We equip and maintain loading stations in customers' machine shops, and we build the equipment ourselves. Operators there put castings and gearboxes into machines whose covers keep an overhead hoist out, and the part must not swing. We need a pneumatic handling manipulator on a floor column: air carries the weight and one person guides the load by hand.

It stands indoors on concrete at 5 to 40 °C, in dust and oil mist. There is dry air at 6 to 8 bar but no electric supply. Operators may walk round it in one direction all shift. If the air fails, the handle is released or a part slips away, nothing may drop, shoot up or drift. A stranded load must come down without air. Our fitters service it on site with hand tools.

We will build 40 a year in our steel fabrication and machining shop. The mill takes 800 mm under its spindle, and jigs and tooling may cost €8,000 in all.

| Need | Target or limit |
|---|---|
| Payload, tool included | 180 kg |
| Area served, at every height | 1.1 to 2.4 m from the column's axis, all round, endless turns |
| Tool flange above floor | 400 to 1,700 mm |
| Lifting speed along the tool's path | 0.5 m/s |
| Hand force to raise or lower a balanced load | 60 N at most |
| Side push a parked tool resists | 120 N |
| Tool travel after a lost load | 200 mm at most |
| Life | 600,000 rated lifts at full reach |
| Overall height | 3.4 m at most |
| Swing behind the column | 1.0 m radius at most |
| Mass | 700 kg at most |
| Parts and labour | €18,000 at most |
| Floor fixing | four M20 anchors, 680 mm square |
| Tool fixing | level, facing down, four M12 on a 110 mm square |
| Air | G1/2 inlet, ISO 4414 |

---

**What the load does to the machine**

180 kg is 1,766 N. At the 2.945 m reach chosen below it tilts the column with 5.2 kN m, and the arm's own overhang, less its counterweights, brings this to about 6 kN m. With the forearm turned sideways, the load also twists the arm. A lost load is the shock case.

**Keeping a rigid load light in the hand**

1. *Parallelogram lift.* A carriage on a vertical mast would also hold the tool level. At 2.4 m reach, though, its rollers, say 400 mm apart, would carry 1,766 × 2.4 / 0.4 = 10.6 kN each. One percent of rolling friction on both is 210 N, against 60 N allowed. Two links 200 mm apart on needle bearings avoid this.

2. *Folding forearm.* A trolley on a straight arm would leave the whole arm sweeping over the neighbours when the part is close in. I use a 1,600 mm arm, a second swivel 140 mm beyond it and a forearm reaching 1,205 mm. The arm moves 30° each way, which lifts 1,600 mm. The forearm's drop leg puts the flange at 285 to 1,885 mm.

3. *Cylinder size.* The load's moment at the pivot is 1,766 × 1.6 = 2.83 kN m. A 250 mm bore at 3.2 bar pushes 15.7 kN, and on a 240 mm lever gives 3.77 kN m. A 200 mm bore would need 5.0 bar for the same thrust, leaving only 1 bar of a 6 bar supply to drive the flow. Load and cylinder levers shrink together as the arm tilts, so the balance pressure hardly changes. The yoke's pin sits 7 mm below the arm's middle to trim what remains.

4. *Friction budget.* The damper's 150 N drag costs 150 × 0.229 / 1.6 = 21 N at the tool. The balance varies by up to 10 N over the lift, and the remaining 29 N equals 0.04 bar in the cylinder. Hence the low-friction cylinder, and a precision regulator screwed directly to the blocking valve on its port.

5. *Short, heavy tail.* Eight 30 mm plates, 106 kg, hang 665 mm behind the pivot. They take 0.69 kN m off the cylinder, and the tail sweeps 845 mm.

**Carrying tilt and twist**

6. *Column.* A 220 × 6 mm S355 tube tilts so that the load dips the tool about 5 mm. A 168 mm tube could not take the 163 mm bearing sleeve. The hollow 42CrMo4 spindle runs in two 90 mm taper bearings about 250 mm apart and sees 6 kN m / 66,400 mm³ = 90 MPa.

7. *Mast.* The arm runs between two solid 80 × 60 mm uprights, 100 mm apart, so its pins are held at both ends.

8. *Arm pivots.* The arm is 90 × 90 × 6 mm tube, at about 90 MPa in bending. I estimate its twist at 1,660 N m. Over needle cups 59 mm apart that is 28 kN, plus 9 kN of pivot load: 37 kN on a cup with a static rating of 139. The lower link and yoke take smaller cups directly on 25 mm pins.

9. *Elbow.* A 60 mm shaft in 42CrMo4, bored 28 mm for air tubes, runs in two taper bearings about 200 mm apart. The load and forearm bend it with 2.3 kN m, about 112 MPa at the shoulders and an estimated 155 at the slot where the tubes enter. Rubber buffers end its 300° swing, so the coiled tubes cannot overwind.

**Holding still when something fails**

10. *Lift lock.* A hydraulic damper locks both ways without air and above a set speed. A lost load asks up to 12.7 kN of it at rest and more in the first shock, so relief valves slip at 20 kN, below its 30 kN rating. A balance check releases it only when cylinder and pilot agree within 0.15 bar, 110 N at the tool. A hand screw and a bleed valve lower a stranded load.

11. *Swivel brakes.* Springs close them and air opens them. At the column, 3,000 × 55 / 45 = 3,670 N presses pads at 177 mm radius. With friction 0.35 that gives 454 N m, of which I count on 420. The elbow brake is counted at 210 N m. Both discs are 5 mm stainless 420, hardened so that a neglected pad adjuster does not bend them permanently.

**Air instead of wiring**

12. *Supply.* Air enters at the column's foot and passes a rotary union, so turns are endless. At 0.5 m/s the cylinder takes 3.7 l/s at 2.8 bar gauge, or 14 normal litres a second. A priority valve keeps 5 bar for the brakes. The service unit has a lockable shut-off that vents.

13. *Tubes.* Those to the tool run inside the arm, elbow shaft and forearm. Loops at both ends of the arm and a coil in the elbow housing follow the motion.

**Making 40 a year**

- The €18,000 limit and the €8,000 for tooling rule out a set of castings. The frame is sawn tube and bar and laser- or plasma-cut plate, welded in jigs. The uprights are preheated to 100 °C, as so thick a bar would chill the seams.
- Column and mast exceed the mill's 800 mm. The column's head flange and the mast's foot plate are faced and bored first, then clamped to a strongback for welding. Their pilots have 0.5 mm of play.
- Arm, link and elbow seats are bored after welding. Mast pin holes are reamed in line through both uprights.
- Pivot pins and arm sleeves are cut from hardened, ground shaft, which saves heat treatment.
- Spindle, elbow shaft and damper pins are turned from quenched and tempered bar, and their seats ground.
- Calipers and clevis plate are milled from aluminium 6061-T6.
- Cylinder, damper, bearings, actuators and valves are bought.

**Assembly and service**

1. Weld the frames, grind the toes of the cross bars' seams on the uprights, and paint with the fits masked.
2. Build the column swivel on the bench, bolt the base down and screw the swivel and its disc to the column; add the mast.
3. Press in the needle bearings, then shim and pin the link and arm.
4. Build the elbow and forearm, and pin them to both links.
5. Hang the cylinder on its spherical bearing, pin the yoke, and fit damper and counterweights.
6. Fit and adjust the brakes, mount the valves, pull in the tubes and close the covers.
7. Anchor the base on site, fit the tool and set empty balance before loaded balance.

A column hatch reaches the locknut, grease nipple and union. A hexagon key follows pad wear.

**Check against the brief**

- Payload: met by calculation, with 3.77 kN m against about 3.3 needed for load and arm.
- Area: met. Reach is at least 2.73 m at either end of the lift, and the forearm folds to 0.92 m with the arm level.
- Flange height: met, 285 to 1,885 mm.
- Speed and hand force: to be tested, the force also as the lock opens. Up to 110 N may then be unbalanced; if the hand feels over 60 N, the balance check must be set closer.
- Side push: missed once a fixed pad has worn, as the column then holds 77 N and the elbow 1,400 × 62 / 35 × 0.35 × 0.131 / 1.205 = 94 N. With adjusted pads it is 420 / 2.945 = 143 N at the column and 174 N at the elbow; to be tested with the real lining.
- Surroundings: not shown. The nitrile seals suit 5 to 40 °C and oil, but the brake discs lie open. 120 N needs a friction of 120 × 2.945 / (2 × 3,670 × 0.177) = 0.27; oily discs must prove it, or they need covers, which the model lacks.
- Lost load: estimated at 160 mm; to be tested, as are the locking on failed air or a released handle and the lowering without air.
- Life: to be tested. The cross bars' seams on the uprights are a weak spot, and they need a yearly crack inspection. A break there would bring arm and load down on the operator. On tubes with 8 mm walls the seams would see an estimated 170 MPa and last 800,000 lifts, so the uprights are solid bars. Their section modulus is 64 cm³ against the tubes' 37, which brings these seams to 170 × 37 / 64 = 98 MPa; allowed are 170 × (800 / 600)^(1/3) / 1.35 = 139 MPa, where 1.35 is the usual fatigue factor where a break endangers people. The cylinder lug's neck sees up to 139 MPa beside its seam at the mast cap's rim; its fatigue has yet to be worked out, and the neck must be deepened if it falls short.
- Height: met, 3.05 m without the lifting eye.
- Rear swing: met, 0.845 m.
- Mass: met. The summed pieces give 637 kg, of which the solid uprights are 93. The mast cap is tapped for an M20 lifting eye, rated 1,200 kg.
- Cost: not costed, nor are the jigs and tooling; both must be, against €18,000 and €8,000, before release. Welded tube, bought cylinder and ready-ground shaft serve it.
- Floor, tool and inlet fixings: met, with four holes for M20 anchors 680 mm square, four clearance holes for M12 screws 110 mm square in a level flange facing down, and a G1/2 thread.
- ISO 4414: to be assessed on the first machine.

The lift ends on the cylinder's cushioned caps, without separate stops; its maker has yet to confirm that they can stop the loaded arm from 0.5 m/s. The brakes rely on regular pad adjustment, and that I do not accept: with a worn fixed pad only one face grips, and the column holds 454 / 2 / 2.945 = 77 N at the tool. Before release both calipers must slide on guide pins, so that the actuators follow the wear of both pads. The column actuator's 8 mm stroke, less the 1.25 mm by which the pads stand open, leaves 8 × 45 / 55 - 1.25 = 5.3 mm for the two together, so pads must be changed at 2.5 mm of wear each, and the hold tested with pads worn that far. The guide pins have yet to be worked out. The column's pads drag with 2 × 3,670 × 0.35 = 2,570 N, 60 mm below the bracket. In place of the two caliper screws, 10 mm pins would bend with 2,570 × 60 / 2 / 98 = 790 MPa, and 12 mm pins would leave only 2 mm of wall beside the pad adjuster's thread. The column's caliper also needs a spring that keeps its upper pad from resting on the disc. The model doesn't have this change yet: its calipers are screwed fast.

design.py (build123d, millimetres) builds the pieces and their assembly, and ends with product, the parts list, where each made piece names the folder of its shop programs. Its other words: bodies: what moves as one, the first standing still; joins: how the copies of a body hold; joints: a tree, each at 0 in the pose drawn; holds_by: the pair that keeps a setting, or hand, or load; flexible: thin and springy; stops: copies that meet at the end of a range; loops: pins that close a linkage; followers: pushed along until they touch; cables: drawn only; order: each copy with the way it comes from, and how far; show: about six seconds of the product at work; stands: false if it is held, hung or bolted down; mounted: what a wall, door or bench holds; carries: the load of its use; yearly: how many are made in a year; spec: the ratings, loads, sizes and flows of such a product; drives: what moves each axis; tools: tool points with their payload. Part 1 of 4:

FILE: design.py
"""Column-mounted pneumatic handling manipulator, 180 kg: column swivel, parallelogram lift arm and elbow swivel."""

import math

from build123d import *


UP = (Align.CENTER, Align.CENTER, Align.MIN)
DOWN = (Align.CENTER, Align.CENTER, Align.MAX)
PITCH = {5: 0.8, 6: 1, 8: 1.25, 10: 1.5, 12: 1.75, 20: 2.5, 24: 3}  # ISO coarse threads
CLEAR = {5: 5.5, 6: 6.6, 8: 9, 10: 11, 12: 13.5, 20: 22, 24: 26}  # ISO 273 medium
G12, G12_PITCH = 20.96, 1.814  # ISO 228 G1/2
G34, G34_PITCH = 26.44, 1.814  # ISO 228 G3/4
G1, G1_PITCH = 33.25, 2.309  # ISO 228 G1
LEAD_IN = 0.5
WELD_GAP = 0.2
BEVEL_W, BEVEL_L = 4, 6  # the groove for the weld round a boss
DOWEL_GRIP = 0.03  # holes for m6 dowels are reamed so much under size

BASE_TURN = -4.5  # the base against the arm
DROOP = 5.8  # the arm below level
ELBOW_TURN = -65
LIFT = 30  # each way from level

# Base and column
BASE, BASE_T, BASE_R = 750, 20, 15
BASE_HOLE = 150  # reach to the inlet fitting
ANCHOR_PITCH, ANCHOR_D = 680, 25  # for M20 anchors
BRACE_W, BRACE_T, BRACE_RISE = 90, 15, 320
COLUMN_D, COLUMN_WALL = 220, 6
INLET_Z, INLET_TURN = 35, 170
HEAD_D, HEAD_T = 230, 24
DISC_Z, DISC_D, DISC_T = 1697, 390, 5
DISC_HRC = 35  # both brake discs are hardened and tempered, and yield at 850 MPa
HAND_HOLE_W, HAND_HOLE_H, HAND_HOLE_Z, HAND_HOLE_TURN = 90, 200, 1390, 60  # reach to the swivel's locknut, grease nipple and rotary union
HATCH_ARC, HATCH_H, HATCH_SCREW_TURN, HATCH_SCREW_Z, SHEET_T = 70, 230, 28, 95, 2

# Column swivel, on two taper roller bearings 32018
SLEW_BEARING = dict(bore=90, od=140, width=32, cup=24, rollers=26)
SLEW_SEAL = dict(shaft=110, od=140, width=12)  # DIN 3760
SLEW_NUT = dict(thread=90, od=120, high=18)  # M90 x 2
SLEEVE_PILOT, SLEEVE_PILOT_L, SLEEVE_D, SLEEVE_BORE, SLEEVE_L, SLEEVE_TOP = 165, 30, 163, 120, 280, 37
SLEEVE_FLANGE, SLEEVE_FLANGE_T, SLEEVE_SEAT = 225, 16, 49
SLEEVE_PCD, SLEEVE_SCREWS, SLEEVE_GREASE_DOWN, NIPPLE_TAP = 195, 8, 216, 8
SPINDLE_FLANGE, SPINDLE_FLANGE_T, SPINDLE_BORE, SPINDLE_BORE_L = 164, 18, 40, 190
UNION_TAP, UNION_TAP_DRILL = 16, 24.5
SPIGOT_D, SPIGOT_L, RECESS_L = 60, 6, 8
SPINDLE_PCD, SPINDLE_ANGLES = 140, (-25, 0, 25, 155, 180, 205)
SEAL_RING_L = 20
PILOT_PLAY, SLIP_PLAY, WELDED_PLAY = 0.06, 0.04, 0.5  # the last for pilots whose bore is cut before welding
# In both swivels the load turns with the shaft, so the cups are tight (N7, P7) and the cones slide on (g6), where the locknut can set them.
CONE_PLAY, SEAT_GRIP, SLEW_CUP_GRIP, CONE_FILLET = 0.02, 0.03, 0.07, 1.5
FINE_PITCH, RELIEF_W, RELIEF_DEEP = 2, 5, 1.5  # locknut threads and their undercuts
WAIST = 0.5  # shafts are eased between their seats
SLEEVE_Z = DISC_Z - SLEEVE_FLANGE_T
COLUMN_L = SLEEVE_Z - HEAD_T - BASE_T

# Mast
FOOT_Z, FOOT_D, FOOT_T = 1740, 260, 20
FOOT_SEAT_D, FOOT_SEAT, FOOT_HOLE = 170, 1, 30
CAP_Z, CAP_D, CAP_T, CAP_EDGE = 3020, 260, 30, 3
CAP_PCD, CAP_HOLES, CAP_TAP = 200, 8, 16  # M12, for hanging the mast from a ceiling
EYE_BOLT = 20  # tapped through the cap's middle for a DIN 580 M20 lifting eye: shank 30, 1200 kg against the machine's 637
EYE_POCKET_D, EYE_POCKET = 22, 10  # in the lug, for the eye's tip
UPRIGHT_W, UPRIGHT_H = 80, 60  # solid bar, for the life of the cross bars' seams
GAP = 100  # between the uprights, the cheeks and the yoke's bars
CROSS_L, CROSS_H, CROSS_T = 200, 40, 10  # the toes of their welds on the uprights are ground smooth before coating
STAY_D, STAY_Z = 45, 2305
RAIL, RAIL_WALL, RAIL_R, RAIL_L, RAIL_X, RAIL_Z, RAIL_HOLES = 40, 4, 6, 172, 8, 1975, (-70, 10, 62)
SUPPLY_Z, SUPPLY_HOLE, SUPPLY_EDGE = 1802, 24, 3  # bevelled, to spare the tube
LUG_T, LUG_TOP, LUG_NECK, LUG_DEEP, LUG_NOSE = 50, 20, 39, 60, 32  # the cylinder's 15.7 kN bends its neck with 139 MPa at the cap's rim
PACKER = 60
MAST_Z = FOOT_Z + FOOT_T
UPRIGHT_L = CAP_Z - MAST_Z
MAST_W = GAP + 2 * UPRIGHT_H

# Pivots on sealed full-complement needle bearings
# Link and yoke run straight on their hardened pins in HN2520. The arm, which a sideways forearm twists with 1660 N m, runs on sleeves in HN4525: 37 kN on a cup of 139.
LIGHT_NEEDLES = dict(bore=25, od=32, width=20, count=34)
HEAVY_NEEDLES = dict(bore=45, od=52, width=25, count=59)
NEEDLE_D, NEEDLE_SEAL_L, NEEDLE_SEAL_SUNK, NEEDLE_SUNK = 2.5, 4, 0.5, 4.7
PIN_BORE, PIN_D, PIN_SHORT_BY, PIN_TAP = 25, 24.99, 0.2, 20  # shaft 25 h6
RACE_D = 44.99  # shaft 45 h6
BOSS_D, MAIN_BOSS_D, BOSS_L = 50, 68, 93.6
THRUST_D, ARM_THRUST_D, THRUST_T = 45, 60, 2
PIVOT_SHIM_D, PIVOT_SHIM_BORE, PIVOT_SHIM_T = 60, 25.5, 1  # picked to suit each fork as welded
END_WASHER_D, END_WASHER_T = 32, 4
NEEDLE_SEAT, ARM_SEAT = [size["od"] - SEAT_GRIP for size in (LIGHT_NEEDLES, HEAVY_NEEDLES)]
RACE_L = GAP - 2 * PIVOT_SHIM_T

# The cylinder hangs on a spherical plain bearing, ISO 12240-1 GE25, which tilts 7 degrees. Its inner ring slides on the pin, so the cylinder finds the yoke's plane by itself
BALL_D, BALL_W, BALL_RING_D, BALL_RING_W, BALL_SHOULDER_D = 35.5, 20, 42, 16, 37
CLEVIS_FLOAT = 5  # to each side of the lug, for the welded mast's and yoke's errors
BORE_CLIP_GROOVE, BORE_CLIP_GROOVE_W, BORE_CLIP_T = 44.5, 1.85, 1.75  # DIN 472, 42 x 1.75
BALL_SEAT, BALL_SEAT_L = BALL_RING_D - SEAT_GRIP, (LUG_T + BALL_RING_W) / 2

# Parallelogram
PIVOT_Z, LINK_DROP, ARM_L, LEVER, TAIL = 2070, 200, 1600, 240, 770
LEVER_DROP = 7  # the yoke's pin lies below the arm's middle, so that the rated load floats within 10 N over the whole lift
ARM, ARM_WALL, ARM_R = 90, 6, 10
NOSE_R, HEAD_BACK, HEAD_SPIGOT_L = 38, 30, 8  # the solid head at the elbow
ARM_IN_AT, ARM_IN_D, ARM_OUT_AT, ARM_OUT_D = 100, 40, 1530, 50  # hose ways
LINK_H, LINK_WALL, LINK_R = 50, 4, 8
EYE_NOSE, EYE_BACK = 25, 40
VENT_D, VENT_AT = 6, 60
WEIGHT, WEIGHT_T, WEIGHT_R, WEIGHT_PLATES, WEIGHT_AT, WEIGHT_BOLTS = 240, 30, 14, 4, 665, 124
WEIGHT_SLEEVE_D, WEIGHT_SLEEVE_WALL, WEIGHT_ROD, WEIGHT_HOLE = 35, 5, 390, 25

# Lift cylinder: bore, rod, bolt square and ports as ISO 15552, size 250
HANG_X, HANG_Z = -242, 3008
BORE, STROKE, BARREL_D, CYLINDER_L = 250, 240, 262, 495
END_CAP, END_CAP_T, TIE_PITCH, TIE_D = 270, 72, 220, 20
GLAND_D, GLAND_L, WIPER_D, WIPER_L = 78, 67, 70, 20
ROD_D, ROD_THREAD, ROD_THREAD_L, ROD_L, ROD_NUT_H = 50, 42, 84, 612, 21
CLEVIS_RISE, CLEVIS_T, CLEVIS_R, CLEVIS_EAR_W, CLEVIS_EAR_H, CLEVIS_EAR_R = 48, 15, 16, 90, 60, 2
CLEVIS_GROOVE = 4  # between the ears, so that the plate clears the lug when the cylinder tilts
EAR_SET_L = 20
BAR_W, BAR_T = 60, 20
YOKE_H, CROSSHEAD_T = 135, 45
TAB_L, TAB_T = 70, 35
OVERSTROKE = 0.2
PISTON_L = CYLINDER_L - 2 * END_CAP_T - STROKE - OVERSTROKE

# Damper, which is also the lift's lock
DAMPER_X, DAMPER_Z, DAMPER_AT, DAMPER_UP = 15, 2675, 215, 78
DAMPER_D, DAMPER_TUBE, DAMPER_ROD_D, DAMPER_ROD_L, DAMPER_EYE = 50, 390, 22, 400, 40  # rod
DAMPER_RELIEF, DAMPER_RATED = 20000, 30000  # newtons: 228 and 342 bar on the rod's side of its 40 mm piston
DAMPER_SHUT, DAMPER_STROKE = 440, 250  # from eye to eye
DAMPER_PORT, DAMPER_SCREW_AT, DAMPER_RELIEF_AT = 34, 55, 80  # the release port on the rod's eye; the hand screw and the relief valves' cap at the foot
DAMPER_PIN, DAMPER_SPACER_D, DAMPER_SPACER_WALL, DAMPER_SPACER_L = 20, 25, 2, 19.5
DAMPER_HOLE = DAMPER_PIN - DOWEL_GRIP
DAMPER_GRIP_L, DAMPER_EASED = 8, 20.5  # the uprights grip the upper pin only next to their inner faces, so that it can be driven in
CLIP_GROOVE, CLIP_GROOVE_W, CLIP_T, CLIP_END = 19, 1.3, 1.2, 4  # DIN 471, 20 x 1.2
EAR_L, EAR_T, EAR_LOW, EAR_R, EAR_PLUG, EAR_PLUG_AT = 110, 12, 35, 24, 18, -20

# Elbow, on two taper roller bearings 32012
ELBOW_BEARING = dict(bore=60, od=95, width=23, cup=17.5, rollers=26)
ELBOW_SEAL = dict(shaft=75, od=95, width=10)  # DIN 3760
ELBOW_NUT = dict(thread=55, od=75, high=13)  # M55 x 2
ELBOW_OUT, ELBOW_DOWN = 140, 246  # from the arm's pin to the swivel axis and the housing's underside
HOUSING_L, HOUSING_W, HOUSING_H, HOUSING_WALL, HOUSING_R = 160, 120, 270, 5, 7.5
WINDOW_W, WINDOW_H, WINDOW_R, WINDOW_Z = 60, 90, 12, 165
SERVICE_W, SERVICE_H, COVER_W, COVER_H, COVER_SCREWS = 80, 120, 110, 150, (92, 132)  # a hand's way to the coiled tubes
BRAKE_HOSE_Y, BRAKE_HOSE_Z, BRAKE_HOSE_HOLE = -38, 200, 12
BLOCK_T, BLOCK_SEAT, BLOCK_R, GREASE_Z, GREASE_WAY = 50, 45, 4, 17, 6.5
GREASE_WAYS = ((0, 1), (1, 0))  # each block has both; the lower is greased from the near side, the upper from the front
BLOCK_RECESS_D, BLOCK_RECESS, BLOCK_LIP = 84, 47, 61  # the lip is a gap seal that keeps the grease in
BACKING_W, BACKING_H, BACKING_T = 96, 86, 10
CHEEK_BACK, CHEEK_END = 30, 34
SHAFT_BORE, SHAFT_SLOT_W, SHAFT_SLOT_L, SHAFT_SLOT_Z, HUB_FILLET = 28, 20, 64, 94, 2.5
SHAFT_FLARE_AT = 25  # from the axis, where the slot opens out at 45 degrees
KEY_W, KEY_H, KEY_L, KEY_SUNK, KEY_OUT, KEY_Z = 16, 10, 50, 6, 4.3, 280  # DIN 6885 A
ELBOW_DISC_Z, ELBOW_DISC_D, ELBOW_DISC_T = 308, 300, DISC_T
DISC_HUB_D, DISC_HUB_T, DISC_SPIGOT, DISC_PCD, DISC_SCREWS = 120, 14, 80, 100, 6
DISC_WINDOW_D, DISC_WINDOW_PCD, DISC_VENT_D, DISC_VENT_PCD, DISC_VENTS = 30, 180, 8, 262, 18
SWING = 150  # each way, until the finger touches a buffer
STOP_R, STOP_Z, BUFFER_D, BUFFER_END_D, BUFFER_L, BUFFER_STUD, BUFFER_TAP = 85, (280, 286), 34, 24, 30, 6, 8  # at two heights, so that their studs miss each other
STOP_POST_W, STOP_POST_OUT, STOP_POST_LOW, WEDGE_IN, WEDGE_LOW, WEDGE_TOP = 40, 110, 222, 83, 256, 300
STOP_RING_T, STOP_RING_BORE, FINGER_W, FINGER_R = 20, 77, 20, 98
HOUSING_BACK = HOUSING_L - HOUSING_W / 2
HOUSING_MIDDLE = HOUSING_L / 2 - HOUSING_BACK
CHEEK_FRONT = ELBOW_OUT - HOUSING_BACK
CONE_Z = BLOCK_SEAT - ELBOW_BEARING["width"]
DISC_TOP = ELBOW_DISC_Z + ELBOW_DISC_T

# Forearm
FORE, FORE_WALL, FORE_R = 80, 4, 8
HUB_GAP, HUB_H, HUB_PRESS, HUB_CHAMFER = 6, 82, 0.05, 3
HUB_KEY_TURN, HUB_KEY_Z = 135, -57  # this key enters first and clocks the shaft for the dowels
DOWEL_D, DOWEL_L, DOWEL_DOWN, DOWEL_CLEAR = 12, 24, 40, 12.5  # tight in the hub and free in the shaft, the dowels back up the press fit
FORE_L, SLANT_L, DROP_L, SLANT, DROP = 955, 240, 485, 30, 85
FORE_HOLE, FORE_HAND_HOLE = 40, 45  # the tubes' way, and a plugged hole under it to guide them round the corner
BUTTON_UP, BUTTON_HOLE, BUTTON_SCREWS, BUTTON_STROKE = 150, 50, 70, 5  # the stop button on the drop tube
GUSSET_T, GUSSET_FROM, GUSSET_TO, GUSSET_FLAT, GUSSET_TOE = 6, 32, 232, 26, 50
FLANGE, FLANGE_T, FLANGE_R, FLANGE_BOLTS = 140, 8, 8, 110  # four M12
CONNECTOR_D, CONNECTOR_SCREWS, CONNECTOR_T = 32, 48, 3
FORE_Z = -HUB_GAP - HUB_H - FORE / 2

# Brakes. Caliper sizes run outward from the swivel axis and upward from the middle of the disc.
PAD_D, PAD_T, PAD_SKIM, PAD_LIFT, PAD_STUD = 32, 8, 0.25, 1, 8
ADJUSTER_D, ADJUSTER_PITCH, ADJUSTER_L, ADJUSTER_OUT = 16, 1.5, 24, 1.5  # it carries the fixed pad and follows 5 mm of wear
ADJUSTER_NOSE_D, ADJUSTER_NOSE_L, ADJUSTER_KEY, ADJUSTER_PILOT, ADJUSTER_SOCKET, KEY_WAY = 14, 3, 8, 8.2, 7, 11  # a hexagon key reaches it through bracket and caliper
LOCK_AT, LOCK_SCREW_L, LOCK_TIP_D, LOCK_TIP_OUT = 11, 12, 2.9, 1.4  # a brass-tipped M6 set screw locks it from the side
CALIPER_PITCH = 32  # the two screws, one to each side of the adjuster
PAD_TAP, CALIPER_TAP, THRUSTER_TAP, JAW_TAP = 10, 18, 16, 18  # thread depths
LEVER_T, LEVER_SLOT, LEVER_PIN, LEVER_HOLE = 12, 13, 10, 10.1
BRACKET_T, MILLED_R = 10, 8.5
BRACKET_SCREWS = [(-102, -22), (-84, -76), (84, -76)]
CALIPER_TURN, CALIPER_W, CALIPER_PAD = -92, 50, 177
CALIPER_IN, CALIPER_THROAT, CALIPER_OUT, CALIPER_LOW, CALIPER_TOP, CALIPER_SLOT_TOP = 148, 206, 260, -48, 94, 78
CALIPER_PIVOT, SETTING_R, SETTING_L, LEVER_BACK, LEVER_HEEL = (222, 55), 248, 50, 244, 68
THRUSTER_D, THRUSTER_L, THRUSTER_SCREWS, PLUNGER_D = 104, 36, (32, 72), 12
THRUSTER_BORE, THRUSTER_NOSE, THRUSTER_PITCH = 95, 24, 1.5
MOUNT_D, MOUNT_T, MOUNT_SINK_D, MOUNT_SINK = 108, 12, 11, 6.5  # the actuator's flange
LINE_VALVE, LINE_VALVE_R, LINE_VALVE_ANGLES, POST_D, POST_L = 55, 228, (-158, -135), 30, 16
LINE_PORT_L, LINE_VALVE_TAP = 8, 18
EXHAUST_AT, EXHAUST_SCREWS = (-72, -150), 30
ANGLE_W, ANGLE_T, ANGLE_R, ANGLE_LOW, ANGLE_TOP, ANGLE_OUT, ANGLE_TIP, ANGLE_SHOULDER = 100, 6, 8, 122, 254, 162, 50, 20
ANGLE_SCREWS = [(x, z) for x in (-36, 36) for z in (142, 208)]
JAW_W, JAW_IN, JAW_POST, JAW_POST_OUT, JAW_OUT, JAW_PAD = 40, 105, 156, 180, 248, 131
JAW_PIVOT, JAW_TOP, JAW_TAIL, JAW_SLOT_LOW, JAW_PUSH = (166, 23), 36, (-30, -10), 7, 228
SLIM_D, SLIM_L, SLIM_NOSE, SLIM_PITCH = 55, 110, 20, 1.5
SLIM_BORE, SLIM_ROOMS, SLIM_ROOM_L, SLIM_PISTON_L = 50, (20, 70), 30, 16
CALIPER_SEAT = MAST_Z - DISC_Z - DISC_T / 2
JAW_SEAT = ANGLE_TOP - ELBOW_DISC_Z - ELBOW_DISC_T / 2
CALIPER_SCREWS, JAW_SCREWS = [(r - CALIPER_PITCH / 2, r + CALIPER_PITCH / 2) for r in (CALIPER_PAD, JAW_PAD)]

# Valve plate on the far upright. Each valve: its place (x, z), its size and its push-in ports (side, offset, tube)
# The filter's bowl hangs free under the plate's lower edge, and its drain lies outside the brake disc's rim.
PLATE_X, PLATE_Z, PLATE_T = (-28, 190), (1895, 2550), 6
PLATE_SCREWS = [(x, z) for x in (-12, 12) for z in (1915, 2400)]
PORT_Y, PORT_L, VALVE_DEEP, PORT_HOLE = 22, 12, 45, 18
BOWL_D, BOWL_L, DRAIN_L = 40, 65, 10
VALVES = {
    "service": dict(at=(127, 1930), size=(126, 50), ports=dict(supply=("left", 0, 12), out=("up", 42, 12), tool=("back", (-7, 0), 8))),
    "bleed": dict(at=(20, 2000), size=(36, 36), ports=dict(supply=("up", -10, 4))),
    "branch": dict(at=(105, 2060), size=(170, 30), ports=dict(supply=("down", 64, 12), out=("up", -71, 12), empty=("up", -37, 6), loaded=("up", 7, 6), brake=("up", 57, 6))),
    "empty": dict(at=(68, 2165), size=(40, 44), ports=dict(supply=("down", 0, 6), out=("up", 0, 6))),
    "loaded": dict(at=(112, 2165), size=(40, 44), ports=dict(supply=("down", 0, 6), out=("up", 0, 6))),
    "guard": dict(at=(162, 2165), size=(36, 30), ports=dict(supply=("down", 0, 6), out=("up", 0, 6))),
    "selector": dict(at=(90, 2275), size=(76, 36), ports=dict(empty=("down", -22, 6), loaded=("down", 22, 6), out=("up", -22, 6), vent=("up", 22, 4),
                                                              to_empty=("back", (-14, 0), 4), to_loaded=("back", (14, 0), 4))),
    "brake": dict(at=(162, 2295), size=(56, 76), ports=dict(supply=("down", 0, 6), blocking=("up", -16, 6), lock=("up", 8, 6), elbow=("back", (6, 24), 6), signal=("back", (6, 0), 4), column=("back", (6, -24), 6))),
    "limiter": dict(at=(68, 2385), size=(44, 30), ports=dict(supply=("down", 0, 6), out=("up", -8, 6), sense=("up", 8, 4))),
    "shuttle": dict(at=(129, 2410), size=(64, 26), ports=dict(empty=("down", -17, 4), run=("down", 17, 6), out=("up", 0, 6))),
    "priority": dict(at=(34, 2515), size=(36, 56), ports=dict(supply=("down", 0, 12), out=("up", 0, 12))),
    "check": dict(at=(140, 2525), size=(100, 36), ports=dict(supply=("down", 30, 6), pilot=("down", -34, 4), cylinder=("up", -34, 4), out=("back", (10, 0), 6))),
}
UNION_D, UNION_H, UNION_THREAD_L, UNION_HEX_H, UNION_PORT, ROTOR_D, ROTOR_L = 48, 55, 12, 10, 14, 19, 45  # the rotary union lets the mast turn endlessly
TETHER_W, TETHER_R, TETHER_TURN, TETHER_TAP = 16, 2, 150, 10  # the strip that keeps the union's body from turning
TETHER_IN, TETHER_WEB, TETHER_OUT, TETHER_SCREWS = 11, 63, 81, (17, 75.7)
COUPLING_AT, COUPLING_TURN, COUPLING_D, COUPLING_L = (-329, 113), -18, 26, 75

# Grease nipple, DIN 71412 A
GREASE_NIPPLE_D = 6  # thread, major diameter
GREASE_NIPPLE_DEEP = 5.5  # length of the thread
GREASE_NIPPLE_AF = 7  # hexagon, across flats
GREASE_NIPPLE_BODY = 3  # height of the hexagon
GREASE_NIPPLE_ANGLE = 0  # the head's lean from the thread's axis
GREASE_NIPPLE_Z = 3  # height at which the head's axis leaves the thread's
GREASE_NIPPLE_OUT = 0  # along the head's axis to its foot
GREASE_NIPPLE_HEAD = 6.5  # diameter of the head's bead, which the coupler grips


def sin(degrees):
    return math.sin(math.radians(degrees))


def cos(degrees):
    return math.cos(math.radians(degrees))


def tan(degrees):
    return math.tan(math.radians(degrees))


def polar(radius, degrees):
    return radius * cos(degrees), radius * sin(degrees)


def tapped(d, depth, pitch=None):
    """A blind tapped hole that runs down from z = 0, drilled three pitches deeper."""
    pitch = pitch or PITCH[d]
    core, floor = round(d - pitch + 0.01, 1) / 2, depth + 3 * pitch
    return turned([(0, 0), (d / 2, 0), (d / 2, -depth), (core, -depth), (core, -floor), (0, -floor - core / tan(59))])


def drilled(d, depth):
    """A blind hole that runs down from z = 0 and ends in the drill's point."""
    return turned([(0, 0), (d / 2, 0), (d / 2, -depth), (0, -depth - d / 2 / tan(59))])


def turned(profile):
    """The solid that a half section of (radius, z) points sweeps about Z."""
    with BuildPart() as part:
        with BuildSketch(Plane.XZ):
            Polygon(*profile, align=None)
        revolve(axis=Axis.Z)
    return part.part


def outline(corners):
    """A face through (x, y, corner radius) points."""
    with BuildSketch() as face:
        Polygon(*[c[:2] for c in corners], align=None)
        for x, y, radius in corners:
            if radius:
                fillet(face.vertices().sort_by_distance((x, y, 0))[0], radius)
    return face.sketch


def hollow_section(w, h, wall, radius):
    with BuildSketch() as section:
        RectangleRounded(w, h, radius)
        RectangleRounded(w - 2 * wall, h - 2 * wall, radius - wall, mode=Mode.SUBTRACT)
    return section.sketch


def facing(point, way):
    """A place at the point whose z axis looks the given way."""
    return Location(Plane(origin=point, z_dir=way))


# Base and column


def make_base_plate():
    with BuildPart() as plate:
        with BuildSketch():
            RectangleRounded(BASE, BASE, BASE_R)
            Circle(BASE_HOLE / 2, mode=Mode.SUBTRACT)
            with GridLocations(ANCHOR_PITCH, ANCHOR_PITCH, 2, 2):
                Circle(ANCHOR_D / 2, mode=Mode.SUBTRACT)
        extrude(amount=BASE_T)
    return plate.part


BRACE_L = BRACE_RISE / cos(45) - BRACE_W


def make_brace():
    with BuildPart() as brace:
        with BuildSketch():
            Trapezoid(BRACE_L + BRACE_W, BRACE_W, 45)
        extrude(amount=BRACE_T / 2, both=True)
    return brace.part


HATCH_SCREWS = [(a, z) for a in (-HATCH_SCREW_TURN, HATCH_SCREW_TURN) for z in (-HATCH_SCREW_Z, HATCH_SCREW_Z)]


def radial(radius, degrees, z):
    """A place on a round wall whose z axis looks outward."""
    return facing((*polar(radius, degrees), z), (*polar(1, degrees), 0))


def make_column():
    with BuildPart() as column:
        Cylinder(COLUMN_D / 2, COLUMN_L, align=UP)
        Cylinder(COLUMN_D / 2 - COLUMN_WALL, COLUMN_L, align=UP, mode=Mode.SUBTRACT)
        with Locations(radial(0, INLET_TURN, INLET_Z)):
            Cylinder(G12 / 2, COLUMN_D, align=UP, mode=Mode.SUBTRACT)  # air inlet, G1/2
        with BuildSketch(Plane.YZ.rotated((0, 0, HAND_HOLE_TURN))):
            with Locations((0, HAND_HOLE_Z - BASE_T)):
                SlotOverall(HAND_HOLE_H, HAND_HOLE_W, rotation=90)
        extrude(amount=COLUMN_D, mode=Mode.SUBTRACT)
        with Locations(*[radial(0, HAND_HOLE_TURN + a, HAND_HOLE_Z - BASE_T + z) for a, z in HATCH_SCREWS]):
            Cylinder(5 / 2, COLUMN_D, align=UP, mode=Mode.SUBTRACT)
    return column.part


def make_column_hatch():
    with BuildPart() as hatch:
        with BuildSketch(Plane.XZ.rotated((0, 0, -HATCH_ARC / 2))):
            with Locations((COLUMN_D / 2 + SHEET_T / 2, 0)):
                Rectangle(SHEET_T, HATCH_H)
        revolve(axis=Axis.Z, revolution_arc=HATCH_ARC)
        with Locations(*[radial(0, a, z) for a, z in HATCH_SCREWS]):
            Cylinder(CLEAR[5] / 2, COLUMN_D, align=UP, mode=Mode.SUBTRACT)
    return hatch.part


def make_head_flange():
    with BuildPart() as flange:
        Cylinder(HEAD_D / 2, HEAD_T, align=UP)
        Hole(SLEEVE_PILOT / 2)
        chamfer(flange.edges().group_by(Axis.Z)[-1].sort_by(SortBy.RADIUS)[0], LEAD_IN)
        with PolarLocations(SLEEVE_PCD / 2, SLEEVE_SCREWS):
            Hole(12 / 2)
    return flange.part


def make_column_disc():
    with BuildPart() as disc:
        with BuildSketch():
            Circle(DISC_D / 2)
            Circle(SLEEVE_PILOT / 2, mode=Mode.SUBTRACT)
            with PolarLocations(SLEEVE_PCD / 2, SLEEVE_SCREWS):
                Circle(CLEAR[12] / 2, mode=Mode.SUBTRACT)
        extrude(amount=DISC_T)
    return disc.part


# Column swivel

SPINDLE_Z = FOOT_Z + FOOT_SEAT
UPPER_CUP_Z = SLEEVE_Z + SLEEVE_TOP - SLEEVE_SEAT
LOWER_CUP_Z = SLEEVE_Z - SLEEVE_L + SLEEVE_SEAT
SPINDLE_SHOULDER = UPPER_CUP_Z + SLEW_BEARING["width"] - SPINDLE_Z
SPINDLE_NUT = LOWER_CUP_Z - SLEW_BEARING["width"] - SEAL_RING_L - SPINDLE_Z
SPINDLE_END = SPINDLE_NUT - SLEW_NUT["high"] - 4
SPINDLE_WAIST = (LOWER_CUP_Z - SPINDLE_Z + 4, UPPER_CUP_Z - SPINDLE_Z - 4)
SPINDLE_RELIEF = SPINDLE_NUT + 2
SPINDLE_SEAT = SLEW_BEARING["bore"] - CONE_PLAY
TETHER_DROP = SLEEVE_Z - SLEEVE_L - (SPINDLE_Z + SPINDLE_END - UNION_H)


def make_bearing_sleeve():
    """Its flange lies on the column's head and carries the brake disc, which so runs true with the bearings."""
    seat, pilot, top = (SLEW_BEARING["od"] - SLEW_CUP_GRIP) / 2, (SLEEVE_PILOT - WELDED_PLAY) / 2, SLEEVE_TOP
    with BuildPart() as sleeve:
        with BuildSketch(Plane.XZ):
            Polygon((seat, top), (seat, top - SLEEVE_SEAT), (SLEEVE_BORE / 2, top - SLEEVE_SEAT), (SLEEVE_BORE / 2, SLEEVE_SEAT - SLEEVE_L), (seat, SLEEVE_SEAT - SLEEVE_L), (seat, -SLEEVE_L),
                    (SLEEVE_D / 2, -SLEEVE_L), (SLEEVE_D / 2, -SLEEVE_PILOT_L - 3), (pilot, -SLEEVE_PILOT_L), (pilot, 0), (SLEEVE_FLANGE / 2, 0), (SLEEVE_FLANGE / 2, SLEEVE_FLANGE_T),
                    (pilot, SLEEVE_FLANGE_T), (pilot, top), align=None)
        revolve(axis=Axis.Z)
        rims = sleeve.edges().filter_by(GeomType.CIRCLE).group_by(Axis.Z)
        chamfer(rims[0] + rims[-1], 1)
        with PolarLocations(SLEEVE_PCD / 2, SLEEVE_SCREWS):
            Hole(CLEAR[12] / 2)
        with Locations(radial(SLEEVE_D / 2, HAND_HOLE_TURN, -SLEEVE_GREASE_DOWN)):
            Cylinder(6 / 2, NIPPLE_TAP, align=DOWN, mode=Mode.SUBTRACT)  # grease nipple
            Cylinder((6 - PITCH[6]) / 2, SLEEVE_D / 2, align=DOWN, mode=Mode.SUBTRACT)
        with Locations(facing((*polar(TETHER_SCREWS[1], TETHER_TURN), -SLEEVE_L), (0, 0, -1))):
            add(tapped(5, TETHER_TAP), mode=Mode.SUBTRACT)
    return sleeve.part


def make_spindle():
    screw, land, bore, core = SLEW_NUT["thread"] / 2, SLEW_SEAL["shaft"] / 2, SPINDLE_BORE / 2, UNION_TAP_DRILL / 2
    seat, spigot, (low, high) = SPINDLE_SEAT / 2, (SPIGOT_D - WELDED_PLAY) / 2, SPINDLE_WAIST
    with BuildPart() as spindle:
        with BuildSketch(Plane.XZ) as half:
            Polygon((core, SPINDLE_END), (screw - RELIEF_DEEP, SPINDLE_END), (screw, SPINDLE_END + RELIEF_DEEP), (screw, SPINDLE_RELIEF), (seat, SPINDLE_RELIEF), (seat, low), (screw - WAIST, low + 2), (screw - WAIST, high - 2), (seat, high),
                    (seat, SPINDLE_SHOULDER), (land - 1, SPINDLE_SHOULDER), (land, SPINDLE_SHOULDER + 3), (land, -SPINDLE_FLANGE_T), (SPINDLE_FLANGE / 2, -SPINDLE_FLANGE_T), (SPINDLE_FLANGE / 2, 0),
                    (spigot, 0), (spigot, SPIGOT_L - 1), (spigot - 1, SPIGOT_L), (bore, SPIGOT_L), (bore, SPIGOT_L - SPINDLE_BORE_L), (core, SPIGOT_L - SPINDLE_BORE_L), align=None)
            fillet(half.vertices().sort_by_distance((seat, SPINDLE_SHOULDER, 0))[0], CONE_FILLET)
            with Locations((screw, SPINDLE_RELIEF)):
                Rectangle(2 * RELIEF_DEEP, RELIEF_W, align=(Align.CENTER, Align.MIN), mode=Mode.SUBTRACT)
        revolve(axis=Axis.Z)
        with Locations((0, 0, SPINDLE_END)):
            Cylinder(G34 / 2, UNION_TAP, align=UP, mode=Mode.SUBTRACT)  # rotary union, G3/4
        with Locations(*[polar(SPINDLE_PCD / 2, a) for a in SPINDLE_ANGLES]):
            Hole(12 / 2)
    return spindle.part


def make_union_tether():
    web, back, low = TETHER_WEB, TETHER_WEB + SHEET_T, -TETHER_DROP
    with BuildPart() as tether:
        extrude(Plane.XZ * outline([(TETHER_OUT, 0, 0), (web, 0, TETHER_R + SHEET_T), (web, low, TETHER_R), (TETHER_IN, low, 0), (TETHER_IN, low - SHEET_T, 0), (back, low - SHEET_T, TETHER_R + SHEET_T),
                                    (back, -SHEET_T, TETHER_R), (TETHER_OUT, -SHEET_T, 0)]), amount=TETHER_W / 2, both=True)
        with Locations(*[(r, 0) for r in TETHER_SCREWS]):
            Hole(CLEAR[5] / 2)
    return tether.part


def make_seal_ring():
    with BuildPart() as ring:
        Cylinder(SLEW_SEAL["shaft"] / 2, SEAL_RING_L, align=UP)
        Hole((SLEW_BEARING["bore"] + PILOT_PLAY) / 2)
        chamfer(ring.edges().filter_by(GeomType.CIRCLE), 1)
    return ring.part


# Mast


def make_mast_foot():
    with BuildPart() as foot:
        Cylinder(FOOT_D / 2, FOOT_T, align=UP)
        Hole(FOOT_HOLE / 2)
        Cylinder(FOOT_SEAT_D / 2, FOOT_SEAT, align=UP, mode=Mode.SUBTRACT)
        Cylinder(SPIGOT_D / 2, RECESS_L, align=UP, mode=Mode.SUBTRACT)
        chamfer(foot.edges().group_by(Axis.Z)[2].sort_by(SortBy.RADIUS)[0], LEAD_IN)
        with Locations(*[polar(SPINDLE_PCD / 2, a) for a in SPINDLE_ANGLES]):
            Hole(CLEAR[12] / 2)
        with Locations(*BRACKET_SCREWS):
            Hole(10 / 2)
    return foot.part


MAST_PIVOTS = (PIVOT_Z - MAST_Z, PIVOT_Z - LINK_DROP - MAST_Z)


def cross_hole(d, edge):
    """A hole through an upright, bevelled at both mouths."""
    bore, end = d / 2, UPRIGHT_H / 2
    return turned([(0, -end), (bore + edge, -end), (bore, edge - end), (bore, end - edge), (bore + edge, end), (0, end)])


def solid_upright(outer):
    """Its outer face looks along y, to the side whose sign is given."""
    with BuildPart() as upright:
        Box(UPRIGHT_W, UPRIGHT_H, UPRIGHT_L, align=UP)
        with Locations(*[facing((0, 0, z), (0, 1, 0)) for z in MAST_PIVOTS]):
            add(cross_hole(PIN_BORE, LEAD_IN), mode=Mode.SUBTRACT)
        with Locations(facing((DAMPER_X, outer * UPRIGHT_H / 2, DAMPER_Z - MAST_Z), (0, outer, 0))):
            Cylinder(DAMPER_HOLE / 2, UPRIGHT_H, align=DOWN, mode=Mode.SUBTRACT)
            Cylinder(DAMPER_EASED / 2, UPRIGHT_H - DAMPER_GRIP_L, align=DOWN, mode=Mode.SUBTRACT)
    return upright.part


def make_near_upright():
    return solid_upright(-1)


def make_far_upright():
    with BuildPart() as upright:
        add(solid_upright(1))
        with Locations(facing((0, 0, SUPPLY_Z - MAST_Z), (0, 1, 0))):
            add(cross_hole(SUPPLY_HOLE, SUPPLY_EDGE), mode=Mode.SUBTRACT)
        with Locations(*[facing((x, UPRIGHT_H / 2, z - MAST_Z), (0, 1, 0)) for x, z in PLATE_SCREWS]):
            add(tapped(6, 10), mode=Mode.SUBTRACT)
    return upright.part


def welded_boss(d, length, bore):
    """Bevelled at both ends for its welds; faces and bore are finished once it is welded in."""
    end = length / 2
    with BuildPart() as boss:
        with BuildSketch(Plane.XZ):
            Polygon((0, -end), (d / 2 - BEVEL_W, -end), (d / 2, BEVEL_L - end), (d / 2, end - BEVEL_L), (d / 2 - BEVEL_W, end), (0, end), align=None)
        revolve(axis=Axis.Z)
        Hole(bore / 2)
        chamfer(boss.edges().filter_by(GeomType.CIRCLE).group_by(SortBy.RADIUS)[0], LEAD_IN)
    return boss.part


def make_cross_bar():
    with BuildPart() as bar:
        Box(CROSS_T, CROSS_L, CROSS_H)
    return bar.part


def make_stay():
    with BuildPart() as stay:
        Cylinder(STAY_D / 2, GAP)
    return stay.part


def make_side_rail():
    with BuildPart() as rail:
        extrude(Plane.YZ * hollow_section(RAIL, RAIL, RAIL_WALL, RAIL_R), amount=RAIL_L / 2, both=True)
        with Locations(*[(x, 0) for x in RAIL_HOLES]):
            Cylinder(CLEAR[8] / 2, RAIL, align=UP, mode=Mode.SUBTRACT)  # for the bolts of the tool's control box
    return rail.part


def make_rail_cap():
    with BuildPart() as cap:
        with BuildSketch():
            RectangleRounded(RAIL, RAIL, RAIL_R)
        extrude(amount=RAIL_WALL)
    return cap.part


CAP_PLACES = [polar(CAP_PCD / 2, 360 * k / CAP_HOLES) for k in range(CAP_HOLES)]


def make_mast_cap():
    with BuildPart() as cap:
        Cylinder(CAP_D / 2, CAP_T, align=UP)
        chamfer(cap.edges().filter_by(GeomType.CIRCLE), CAP_EDGE)
        with Locations(*[(x, y, CAP_T) for x, y in CAP_PLACES]):
            add(tapped(12, CAP_TAP), mode=Mode.SUBTRACT)
        Hole(EYE_BOLT / 2)
    return cap.part


LUG_EYE = (HANG_X, HANG_Z - CAP_Z)


def make_cylinder_lug():
    front, nose, crank = UPRIGHT_W / 2, HANG_X - LUG_NOSE, HANG_X + END_CAP / 2 + 10
    with BuildPart() as lug:
        extrude(outline([(front, 0, 0), (HANG_X + 2 * LUG_TOP, 0, 20), (HANG_X + LUG_TOP, LUG_TOP, 28), (nose, LUG_TOP, 28), (nose, -LUG_NECK, 20), (crank, -LUG_NECK, 20),
                         (crank + LUG_DEEP - LUG_NECK, -LUG_DEEP, 10), (front, -LUG_DEEP, 0)]), amount=LUG_T, dir=(0, 0, 1))
        with Locations((*LUG_EYE, LUG_T)):
            CounterBoreHole(BALL_SHOULDER_D / 2, BALL_SEAT / 2, BALL_SEAT_L)
        chamfer(lug.faces().sort_by(Axis.Z)[-1].inner_wires().edges(), LEAD_IN)
        with Locations((*LUG_EYE, (LUG_T + BALL_RING_W) / 2)):
            Cylinder(BORE_CLIP_GROOVE / 2, BORE_CLIP_GROOVE_W, align=UP, mode=Mode.SUBTRACT)
        with Locations(facing((HANG_X, LUG_TOP, LUG_T / 2), (0, 1, 0))):
            Cylinder(6 / 2, LUG_TOP - LUG_EYE[1], align=DOWN, mode=Mode.SUBTRACT)  # grease nipple
        with Locations(facing((0, 0, LUG_T / 2), (0, 1, 0))):
            add(drilled(EYE_POCKET_D, EYE_POCKET), mode=Mode.SUBTRACT)
    return lug.part


def make_lug_packer():
    with BuildPart() as packer:
        Box(PACKER, (GAP - LUG_T) / 2, LUG_DEEP)
    return packer.part


# Pivots


def pivot_pin(span):
    """Faced to suit its fork as welded, so that the end washers clamp the fork. Its skin is left as sold, hard and ground."""
    length = span - PIN_SHORT_BY
    with BuildPart() as pin:
        Cylinder(PIN_D / 2, length)
        chamfer(pin.edges().filter_by(GeomType.CIRCLE), 1)
        with Locations(*[facing((0, 0, way * length / 2), (0, 0, way)) for way in (1, -1)]):
            add(tapped(10, PIN_TAP), mode=Mode.SUBTRACT)
    return pin.part


FORK_W = GAP + 2 * BAR_T


def make_long_pin():
    return pivot_pin(MAST_W)


def make_short_pin():
    return pivot_pin(FORK_W)


def make_end_washer():
    with BuildPart() as washer:
        Cylinder(END_WASHER_D / 2, END_WASHER_T, align=UP)
        chamfer(washer.edges().group_by(Axis.Z)[-1], 1.5)
        Hole(CLEAR[10] / 2)
    return washer.part


def make_pivot_boss():
    return welded_boss(BOSS_D, BOSS_L, NEEDLE_SEAT)


def make_main_boss():
    return welded_boss(MAIN_BOSS_D, BOSS_L, ARM_SEAT)


def make_pivot_sleeve():
    """The needles' inner race, clamped in the fork between two shims."""
    with BuildPart() as sleeve:
        Cylinder(RACE_D / 2, RACE_L)
        Hole(PIN_BORE / 2)
        chamfer(sleeve.edges().filter_by(GeomType.CIRCLE), LEAD_IN)
    return sleeve.part


def make_pivot_shim():
    return ring(PIVOT_SHIM_BORE, PIVOT_SHIM_D, PIVOT_SHIM_T)


def clipped_pin(span):
    with BuildPart() as pin:
        Cylinder(DAMPER_PIN / 2, span + 2 * (CLIP_GROOVE_W + CLIP_END))
        chamfer(pin.edges().filter_by(GeomType.CIRCLE), 1)
        with BuildSketch(Plane.XZ):
            with Locations(*[(CLIP_GROOVE / 2, way * (span + CLIP_GROOVE_W) / 2) for way in (1, -1)]):
                Rectangle(2, CLIP_GROOVE_W, align=(Align.MIN, Align.CENTER))
        revolve(axis=Axis.Z, mode=Mode.SUBTRACT)
    return pin.part


CLIP_SPANS = (MAST_W + 0.6, ARM + 2 * EAR_T + 0.6)


def make_upper_damper_pin():
    return clipped_pin(CLIP_SPANS[0])


def make_lower_damper_pin():
    return clipped_pin(CLIP_SPANS[1])


def make_damper_spacer():
    with BuildPart() as spacer:
        Cylinder(DAMPER_SPACER_D / 2, DAMPER_SPACER_L, align=UP)
        Hole(DAMPER_SPACER_D / 2 - DAMPER_SPACER_WALL)
    return spacer.part


# Main arm, lower link, clevis and yoke

WEIGHT_HOLES = (-WEIGHT_AT - WEIGHT_BOLTS / 2, -WEIGHT_AT + WEIGHT_BOLTS / 2)


def make_main_arm():
    with BuildPart() as arm:
        extrude(Plane.YZ.offset(-TAIL) * hollow_section(ARM, ARM, ARM_WALL, ARM_R), amount=TAIL + ARM_L - HEAD_BACK)
        with BuildSketch(Plane.XZ):
            Circle(MAIN_BOSS_D / 2)
            with Locations((-LEVER, -LEVER_DROP)):
                Circle(BOSS_D / 2)
            with Locations(*[(x, 0) for x in WEIGHT_HOLES]):
                Circle(WEIGHT_SLEEVE_D / 2)
        extrude(amount=ARM, both=True, mode=Mode.SUBTRACT)
        with Locations(facing((ARM_IN_AT, 0, 0), (0, 1, 0))):
            Cylinder(ARM_IN_D / 2, ARM, align=UP, mode=Mode.SUBTRACT)
        with Locations((ARM_OUT_AT, 0, -ARM / 2)):
            Cylinder(ARM_OUT_D / 2, 3 * ARM_WALL, mode=Mode.SUBTRACT)
    return arm.part


HEAD_SPIGOT = ARM - 2 * (ARM_WALL + WELD_GAP)


def head_outline(back):
    """Its flanks clear the elbow housing at both ends of the lift."""
    apex = NOSE_R / cos(LIFT)
    corner = apex - ARM / 2 * tan(LIFT)
    return outline([(-back, -ARM / 2, 0), (corner, -ARM / 2, 6), (apex, 0, NOSE_R), (corner, ARM / 2, 6), (-back, ARM / 2, 0)])


def make_arm_head():
    """Its spigot backs a full butt weld, for which the tube's end is bevelled by hand"""
    with BuildPart() as head:
        extrude(head_outline(HEAD_BACK), amount=BOSS_L / 2, both=True)
        with BuildSketch(Plane.YZ.offset(-HEAD_BACK)):
            RectangleRounded(HEAD_SPIGOT, HEAD_SPIGOT, ARM_R - ARM_WALL)
        extrude(amount=-HEAD_SPIGOT_L)
        Hole(ARM_SEAT / 2)
        chamfer(head.edges().filter_by(GeomType.CIRCLE).filter_by(lambda edge: edge.is_closed), LEAD_IN)
    return head.part


def make_weight_sleeve():
    with BuildPart() as sleeve:
        Cylinder(WEIGHT_SLEEVE_D / 2, ARM)
        Hole(WEIGHT_SLEEVE_D / 2 - WEIGHT_SLEEVE_WALL)
    return sleeve.part


def make_weight_plate():
    with BuildPart() as plate:
        with BuildSketch():
            RectangleRounded(WEIGHT, WEIGHT, WEIGHT_R, rotation=45)
        extrude(amount=WEIGHT_T)
        chamfer(plate.edges().filter_by(Plane.XY), 1)
        with GridLocations(WEIGHT_BOLTS, 0, 2, 1):
            Hole(WEIGHT_HOLE / 2)
    return plate.part


def make_damper_lug():
    with BuildPart() as lug:
        extrude(outline([(-EAR_L / 2, -EAR_LOW, 3), (EAR_L / 2, -EAR_LOW, 3), (EAR_L / 2, ARM / 2 + 10, 10), (0, DAMPER_UP + EAR_R / cos(45), EAR_R), (-EAR_L / 2, ARM / 2 + 10, 10)]), amount=EAR_T)
        with Locations((0, DAMPER_UP)):
            Hole(DAMPER_HOLE / 2)
        with Locations((EAR_PLUG_AT, 0)):
            Hole(EAR_PLUG / 2)  # plug weld
    return lug.part


LINK_L = ARM_L - 2 * EYE_BACK


def make_lower_link():
    with BuildPart() as link:
        extrude(Plane.YZ * hollow_section(ARM, LINK_H, LINK_WALL, LINK_R), amount=LINK_L)
        with Locations((VENT_AT, 0)):
            Cylinder(VENT_D / 2, LINK_H, align=DOWN, mode=Mode.SUBTRACT)
    return link.part


def make_link_eye():
    with BuildPart() as eye:
        with Locations(((EYE_BACK - EYE_NOSE) / 2, 0)):
            Box(EYE_NOSE + EYE_BACK, LINK_H, BOSS_L)
        Hole(NEEDLE_SEAT / 2)
        chamfer(eye.edges().filter_by(GeomType.CIRCLE), LEAD_IN)
    return eye.part


CLEVIS_GAP = LUG_T + 2 * CLEVIS_FLOAT
CLEVIS_EAR_L = (MAST_W - CLEVIS_GAP) / 2
CLEVIS_EAR_Y = (MAST_W - CLEVIS_EAR_L) / 2
TIE_HOLES = [(x * TIE_PITCH / 2, y * TIE_PITCH / 2) for x in (1, -1) for y in (1, -1)]


def make_clevis_plate():
    """One piece with its two ears, which are reamed in one pass."""
    with BuildPart() as plate:
        with BuildSketch():
            RectangleRounded(END_CAP, END_CAP, CLEVIS_R)
            with Locations(*TIE_HOLES):  # ISO 15552, size 250
                Circle(CLEAR[20] / 2, mode=Mode.SUBTRACT)
        extrude(amount=CLEVIS_T)
        with BuildSketch(Plane.XY.offset(CLEVIS_T)):
            with GridLocations(0, 2 * CLEVIS_EAR_Y, 1, 2):
                RectangleRounded(CLEVIS_EAR_W, CLEVIS_EAR_L, CLEVIS_EAR_R)
        extrude(amount=CLEVIS_EAR_H)
        with Locations((0, 0, CLEVIS_T)):
            Box(END_CAP, CLEVIS_GAP, CLEVIS_GROOVE, align=DOWN, mode=Mode.SUBTRACT)
        with Locations(facing((0, 0, CLEVIS_RISE), (0, 1, 0))):
            Hole(PIN_BORE / 2)
        mouths = plate.edges().filter_by(GeomType.CIRCLE).filter_by(Plane.XZ).sort_by(Axis.Y)
        chamfer([mouths[0], mouths[-1]], LEAD_IN)
        with Locations(*[(0, way * CLEVIS_EAR_Y, CLEVIS_RISE) for way in (-1, 1)]):
            Cylinder(6 / 2, CLEVIS_EAR_H, align=UP, mode=Mode.SUBTRACT)  # set screws
    return plate.part


def make_yoke_bar():
    with BuildPart() as bar:
        with BuildSketch():
            with Locations((0, (YOKE_H - BAR_W / 2) / 2)):
                RectangleRounded(BAR_W, YOKE_H + BAR_W / 2, 2)
        extrude(amount=BAR_T)
        Hole(PIN_BORE / 2)
        chamfer(bar.faces().sort_by(Axis.Z)[-1].inner_wires().edges(), LEAD_IN)
    return bar.part


def make_crosshead():
    with BuildPart() as crosshead:
        Box(BAR_W, GAP, CROSSHEAD_T, align=DOWN)
        Hole(ROD_THREAD / 2)  # M42 x 2
    return crosshead.part


def make_yoke_tab():
    with BuildPart() as tab:
        Box(BAR_W, TAB_L, TAB_T)
        Hole(CLEAR[10] / 2)
    return tab.part


# Elbow


COVER_HOLES = [(x * COVER_SCREWS[0] / 2, z * COVER_SCREWS[1] / 2) for x in (-1, 1) for z in (-1, 1)]


def make_elbow_housing():
    with BuildPart() as housing:
        extrude(Pos(HOUSING_MIDDLE, 0) * hollow_section(HOUSING_L, HOUSING_W, HOUSING_WALL, HOUSING_R), amount=HOUSING_H)
        with BuildSketch(Plane.YZ):
            with Locations((0, WINDOW_Z)):
                RectangleRounded(WINDOW_W, WINDOW_H, WINDOW_R)
        extrude(amount=-HOUSING_L, mode=Mode.SUBTRACT)
        with BuildSketch(Plane.XZ):
            with Locations((HOUSING_MIDDLE, HOUSING_H / 2)):
                RectangleRounded(SERVICE_W, SERVICE_H, WINDOW_R)
                with Locations(*COVER_HOLES):
                    Circle(5 / 2)
        extrude(amount=-HOUSING_W, mode=Mode.SUBTRACT)
        with Locations(facing((0, BRAKE_HOSE_Y, BRAKE_HOSE_Z), (1, 0, 0))):
            Cylinder(BRAKE_HOSE_HOLE / 2, HOUSING_W, align=UP, mode=Mode.SUBTRACT)
        with Locations(*[facing((x, 0, z), (0, -1, 0)) for x, z in ANGLE_SCREWS]):
            Cylinder(CLEAR[8] / 2, HOUSING_W, align=UP, mode=Mode.SUBTRACT)
        with Locations(facing((0, 0, GREASE_Z), (0, -1, 0)), facing((0, 0, HOUSING_H - GREASE_Z), (1, 0, 0))):
            Cylinder(6 / 2, HOUSING_W, align=UP, mode=Mode.SUBTRACT)  # grease nipples
    return housing.part


def make_housing_cover():
    with BuildPart() as cover:
        with BuildSketch():
            RectangleRounded(COVER_W, COVER_H, 8)
            with Locations(*COVER_HOLES):
                Circle(CLEAR[5] / 2, mode=Mode.SUBTRACT)
        extrude(amount=SHEET_T)
    return cover.part

BACKING_Z = sum(z for _, z in ANGLE_SCREWS) / len(ANGLE_SCREWS)


def make_backing_plate():
    with BuildPart() as plate:
        with BuildSketch():
            RectangleRounded(BACKING_W, BACKING_H, 5)
        extrude(amount=BACKING_T)
        with Locations(*[(x, z - BACKING_Z) for x, z in ANGLE_SCREWS]):
            Hole(8 / 2)
    return plate.part


BLOCK_L, BLOCK_W = HOUSING_L - 2 * (HOUSING_WALL + WELD_GAP), HOUSING_W - 2 * (HOUSING_WALL + WELD_GAP)


def make_bearing_block():
    with BuildPart() as block:
        with BuildSketch():
            with Locations((HOUSING_MIDDLE, 0)):
                RectangleRounded(BLOCK_L, BLOCK_W, BLOCK_R)
        extrude(amount=-BLOCK_T)
        CounterBoreHole(BLOCK_LIP / 2, BLOCK_RECESS_D / 2, BLOCK_RECESS)
        Cylinder((ELBOW_BEARING["od"] - SEAT_GRIP) / 2, BLOCK_SEAT, align=DOWN, mode=Mode.SUBTRACT)
        chamfer(block.faces().sort_by(Axis.Z)[-1].inner_wires().edges(), 1)
        with Locations(*[facing((0, 0, -GREASE_Z), (x, y, 0)) for x, y in GREASE_WAYS]):
            Cylinder(GREASE_WAY / 2, BLOCK_W, align=UP, mode=Mode.SUBTRACT)  # grease way
    return block.part


def make_cheek():
    with BuildPart() as cheek:
        extrude(outline([(-CHEEK_BACK, -LINK_DROP - CHEEK_END, 6), (CHEEK_FRONT, -LINK_DROP - CHEEK_END, 0), (CHEEK_FRONT, CHEEK_END, 0), (-CHEEK_BACK, CHEEK_END, 6)]), amount=BAR_T)
        with Locations((0, 0), (0, -LINK_DROP)):
            Hole(PIN_BORE / 2)
        chamfer(cheek.faces().sort_by(Axis.Z)[-1].inner_wires().edges(), LEAD_IN)
    return cheek.part


SHAFT_LOW, SHAFT_TOP = 2 - HUB_GAP - HUB_H, DISC_TOP + ELBOW_NUT["high"] + 3
SHAFT_WAIST = (BLOCK_SEAT + 3, HOUSING_H - BLOCK_SEAT - 3)
SHAFT_RELIEF, SHAFT_STEP = DISC_TOP - 2 - RELIEF_W, HOUSING_H - CONE_Z
SHAFT_STUB, SHAFT_SEAT, SHAFT_SLIP = ELBOW_BEARING["bore"] + HUB_PRESS, ELBOW_BEARING["bore"] - CONE_PLAY, ELBOW_NUT["thread"] - SLIP_PLAY
SHAFT_NECK = SHAFT_STEP - 2  # the seat ends inside the upper cone, so that the disc's hub can press on that


def make_elbow_shaft():
    """Of quenched and tempered bar, 900 MPa. The rated load bends it with 112 MPa at its two filleted shoulders, and 155 at the slot."""
    screw, land, bore, (low, high) = ELBOW_NUT["thread"] / 2, ELBOW_SEAL["shaft"] / 2, SHAFT_BORE / 2, SHAFT_WAIST
    stub, seat, slip, waist = SHAFT_STUB / 2, SHAFT_SEAT / 2, SHAFT_SLIP / 2, ELBOW_BEARING["bore"] / 2 - WAIST
    with BuildPart() as shaft:
        with BuildSketch(Plane.XZ) as half:
            Polygon((bore, SHAFT_LOW), (stub - 1, SHAFT_LOW), (stub, SHAFT_LOW + 3), (stub, -HUB_GAP), (land, -HUB_GAP), (land, CONE_Z - 3), (land - 1, CONE_Z), (seat, CONE_Z),
                    (seat, low), (waist, low + 2), (waist, high - 2), (seat, high), (seat, SHAFT_NECK - 2), (seat - 1, SHAFT_NECK), (slip, SHAFT_NECK),
                    (slip, SHAFT_RELIEF + RELIEF_W), (screw, SHAFT_RELIEF + RELIEF_W), (screw, SHAFT_TOP - RELIEF_DEEP), (screw - RELIEF_DEEP, SHAFT_TOP), (bore, SHAFT_TOP), align=None)
            fillet(half.vertices().sort_by_distance((stub, -HUB_GAP, 0))[0], HUB_FILLET)
            fillet(half.vertices().sort_by_distance((seat, CONE_Z, 0))[0], CONE_FILLET)
            with Locations((screw, SHAFT_RELIEF)):
                Rectangle(2 * RELIEF_DEEP, RELIEF_W, align=(Align.CENTER, Align.MIN), mode=Mode.SUBTRACT)
        revolve(axis=Axis.Z)
        with BuildSketch(Plane.YZ):
            with Locations((0, SHAFT_SLOT_Z)):
                SlotOverall(SHAFT_SLOT_L, SHAFT_SLOT_W, rotation=90)  # the tubes enter on the side in compression
        extrude(amount=-land, mode=Mode.SUBTRACT)
        with BuildSketch(Plane.YZ.offset(-SHAFT_FLARE_AT)):
            with Locations((0, SHAFT_SLOT_Z)):
                SlotOverall(SHAFT_SLOT_L, SHAFT_SLOT_W, rotation=90)
        extrude(amount=seat - SHAFT_FLARE_AT, dir=(-1, 0, 0), taper=-45, mode=Mode.SUBTRACT)
        for turn, radius, z in ((180, screw, KEY_Z), (HUB_KEY_TURN, ELBOW_BEARING["bore"] / 2, HUB_KEY_Z)):
            with BuildSketch(Plane.YZ.rotated((0, 0, turn)).offset(radius - KEY_SUNK)):
                with Locations((0, z)):
                    SlotOverall(KEY_L, KEY_W, rotation=90)
            extrude(amount=KEY_H, mode=Mode.SUBTRACT)
        with Locations(facing((0, 0, -HUB_GAP - DOWEL_DOWN), (0, 1, 0))):
            Cylinder(DOWEL_CLEAR / 2, FORE, mode=Mode.SUBTRACT)
    return shaft.part


DISC_HUB_LOW = SHAFT_STEP - ELBOW_DISC_Z


def make_disc_hub():
    bore, land, spigot = ELBOW_NUT["thread"] / 2, ELBOW_SEAL["shaft"] / 2, DISC_SPIGOT / 2 - 0.15
    with BuildPart() as hub:
        with BuildSketch(Plane.XZ):
            Polygon((bore, DISC_HUB_LOW), (land, DISC_HUB_LOW), (land, -DISC_HUB_T), (DISC_HUB_D / 2, -DISC_HUB_T), (DISC_HUB_D / 2, 0), (spigot, 0), (spigot, ELBOW_DISC_T), (bore, ELBOW_DISC_T), align=None)
        revolve(axis=Axis.Z)
        rims = hub.edges().filter_by(GeomType.CIRCLE).group_by(Axis.Z)
        chamfer(rims[0] + rims[-1], LEAD_IN)
        Box(bore + KEY_OUT, KEY_W, -3 * DISC_HUB_LOW, align=(Align.MIN, Align.CENTER, Align.CENTER), mode=Mode.SUBTRACT)
        with PolarLocations(DISC_PCD / 2, DISC_SCREWS, start_angle=30):
            Hole(CLEAR[8] / 2)
    return hub.part


def make_elbow_disc():
    with BuildPart() as disc:
        with BuildSketch():
            Circle(ELBOW_DISC_D / 2)
            Circle(DISC_SPIGOT / 2, mode=Mode.SUBTRACT)
            with PolarLocations(DISC_PCD / 2, DISC_SCREWS, start_angle=30):
                Circle(CLEAR[8] / 2, mode=Mode.SUBTRACT)
            with PolarLocations(DISC_WINDOW_PCD / 2, DISC_SCREWS, start_angle=30):
                Circle(DISC_WINDOW_D / 2, mode=Mode.SUBTRACT)
            with PolarLocations(DISC_VENT_PCD / 2, DISC_VENTS):
                Circle(DISC_VENT_D / 2, mode=Mode.SUBTRACT)
        extrude(amount=ELBOW_DISC_T)
    return disc.part


def make_stop_ring():
    with BuildPart() as ring:
        with BuildSketch() as face:
            Circle(DISC_HUB_D / 2)
            Rectangle(FINGER_R, FINGER_W, align=(Align.MIN, Align.CENTER))
            fillet(face.vertices().sort_by_distance((DISC_HUB_D / 2, 0))[:2], 8)
            fillet(face.vertices().sort_by_distance((FINGER_R, 0))[:2], 2)
            Circle(STOP_RING_BORE / 2, mode=Mode.SUBTRACT)
        extrude(amount=STOP_RING_T)
        with PolarLocations(DISC_PCD / 2, DISC_SCREWS):
            Hole(8 / 2)
    return ring.part


# Each buffer stands square to the finger that meets it.
WEDGE, BUFFER_OFF = 180 - SWING, FINGER_W / 2 + BUFFER_L
BUFFER_X, BUFFER_Y = STOP_R * sin(WEDGE) - BUFFER_OFF * cos(WEDGE), STOP_R * cos(WEDGE) + BUFFER_OFF * sin(WEDGE)
BUFFER_SEATS = [((side * BUFFER_X, BUFFER_Y, z), (side * cos(WEDGE), -sin(WEDGE), 0)) for side, z in zip((1, -1), STOP_Z)]
WEDGE_OUTLINE = [(side * (BUFFER_X + (y - BUFFER_Y) * tan(WEDGE)), y, 0) for side, y in ((1, WEDGE_IN), (1, STOP_POST_OUT), (-1, STOP_POST_OUT), (-1, WEDGE_IN))]
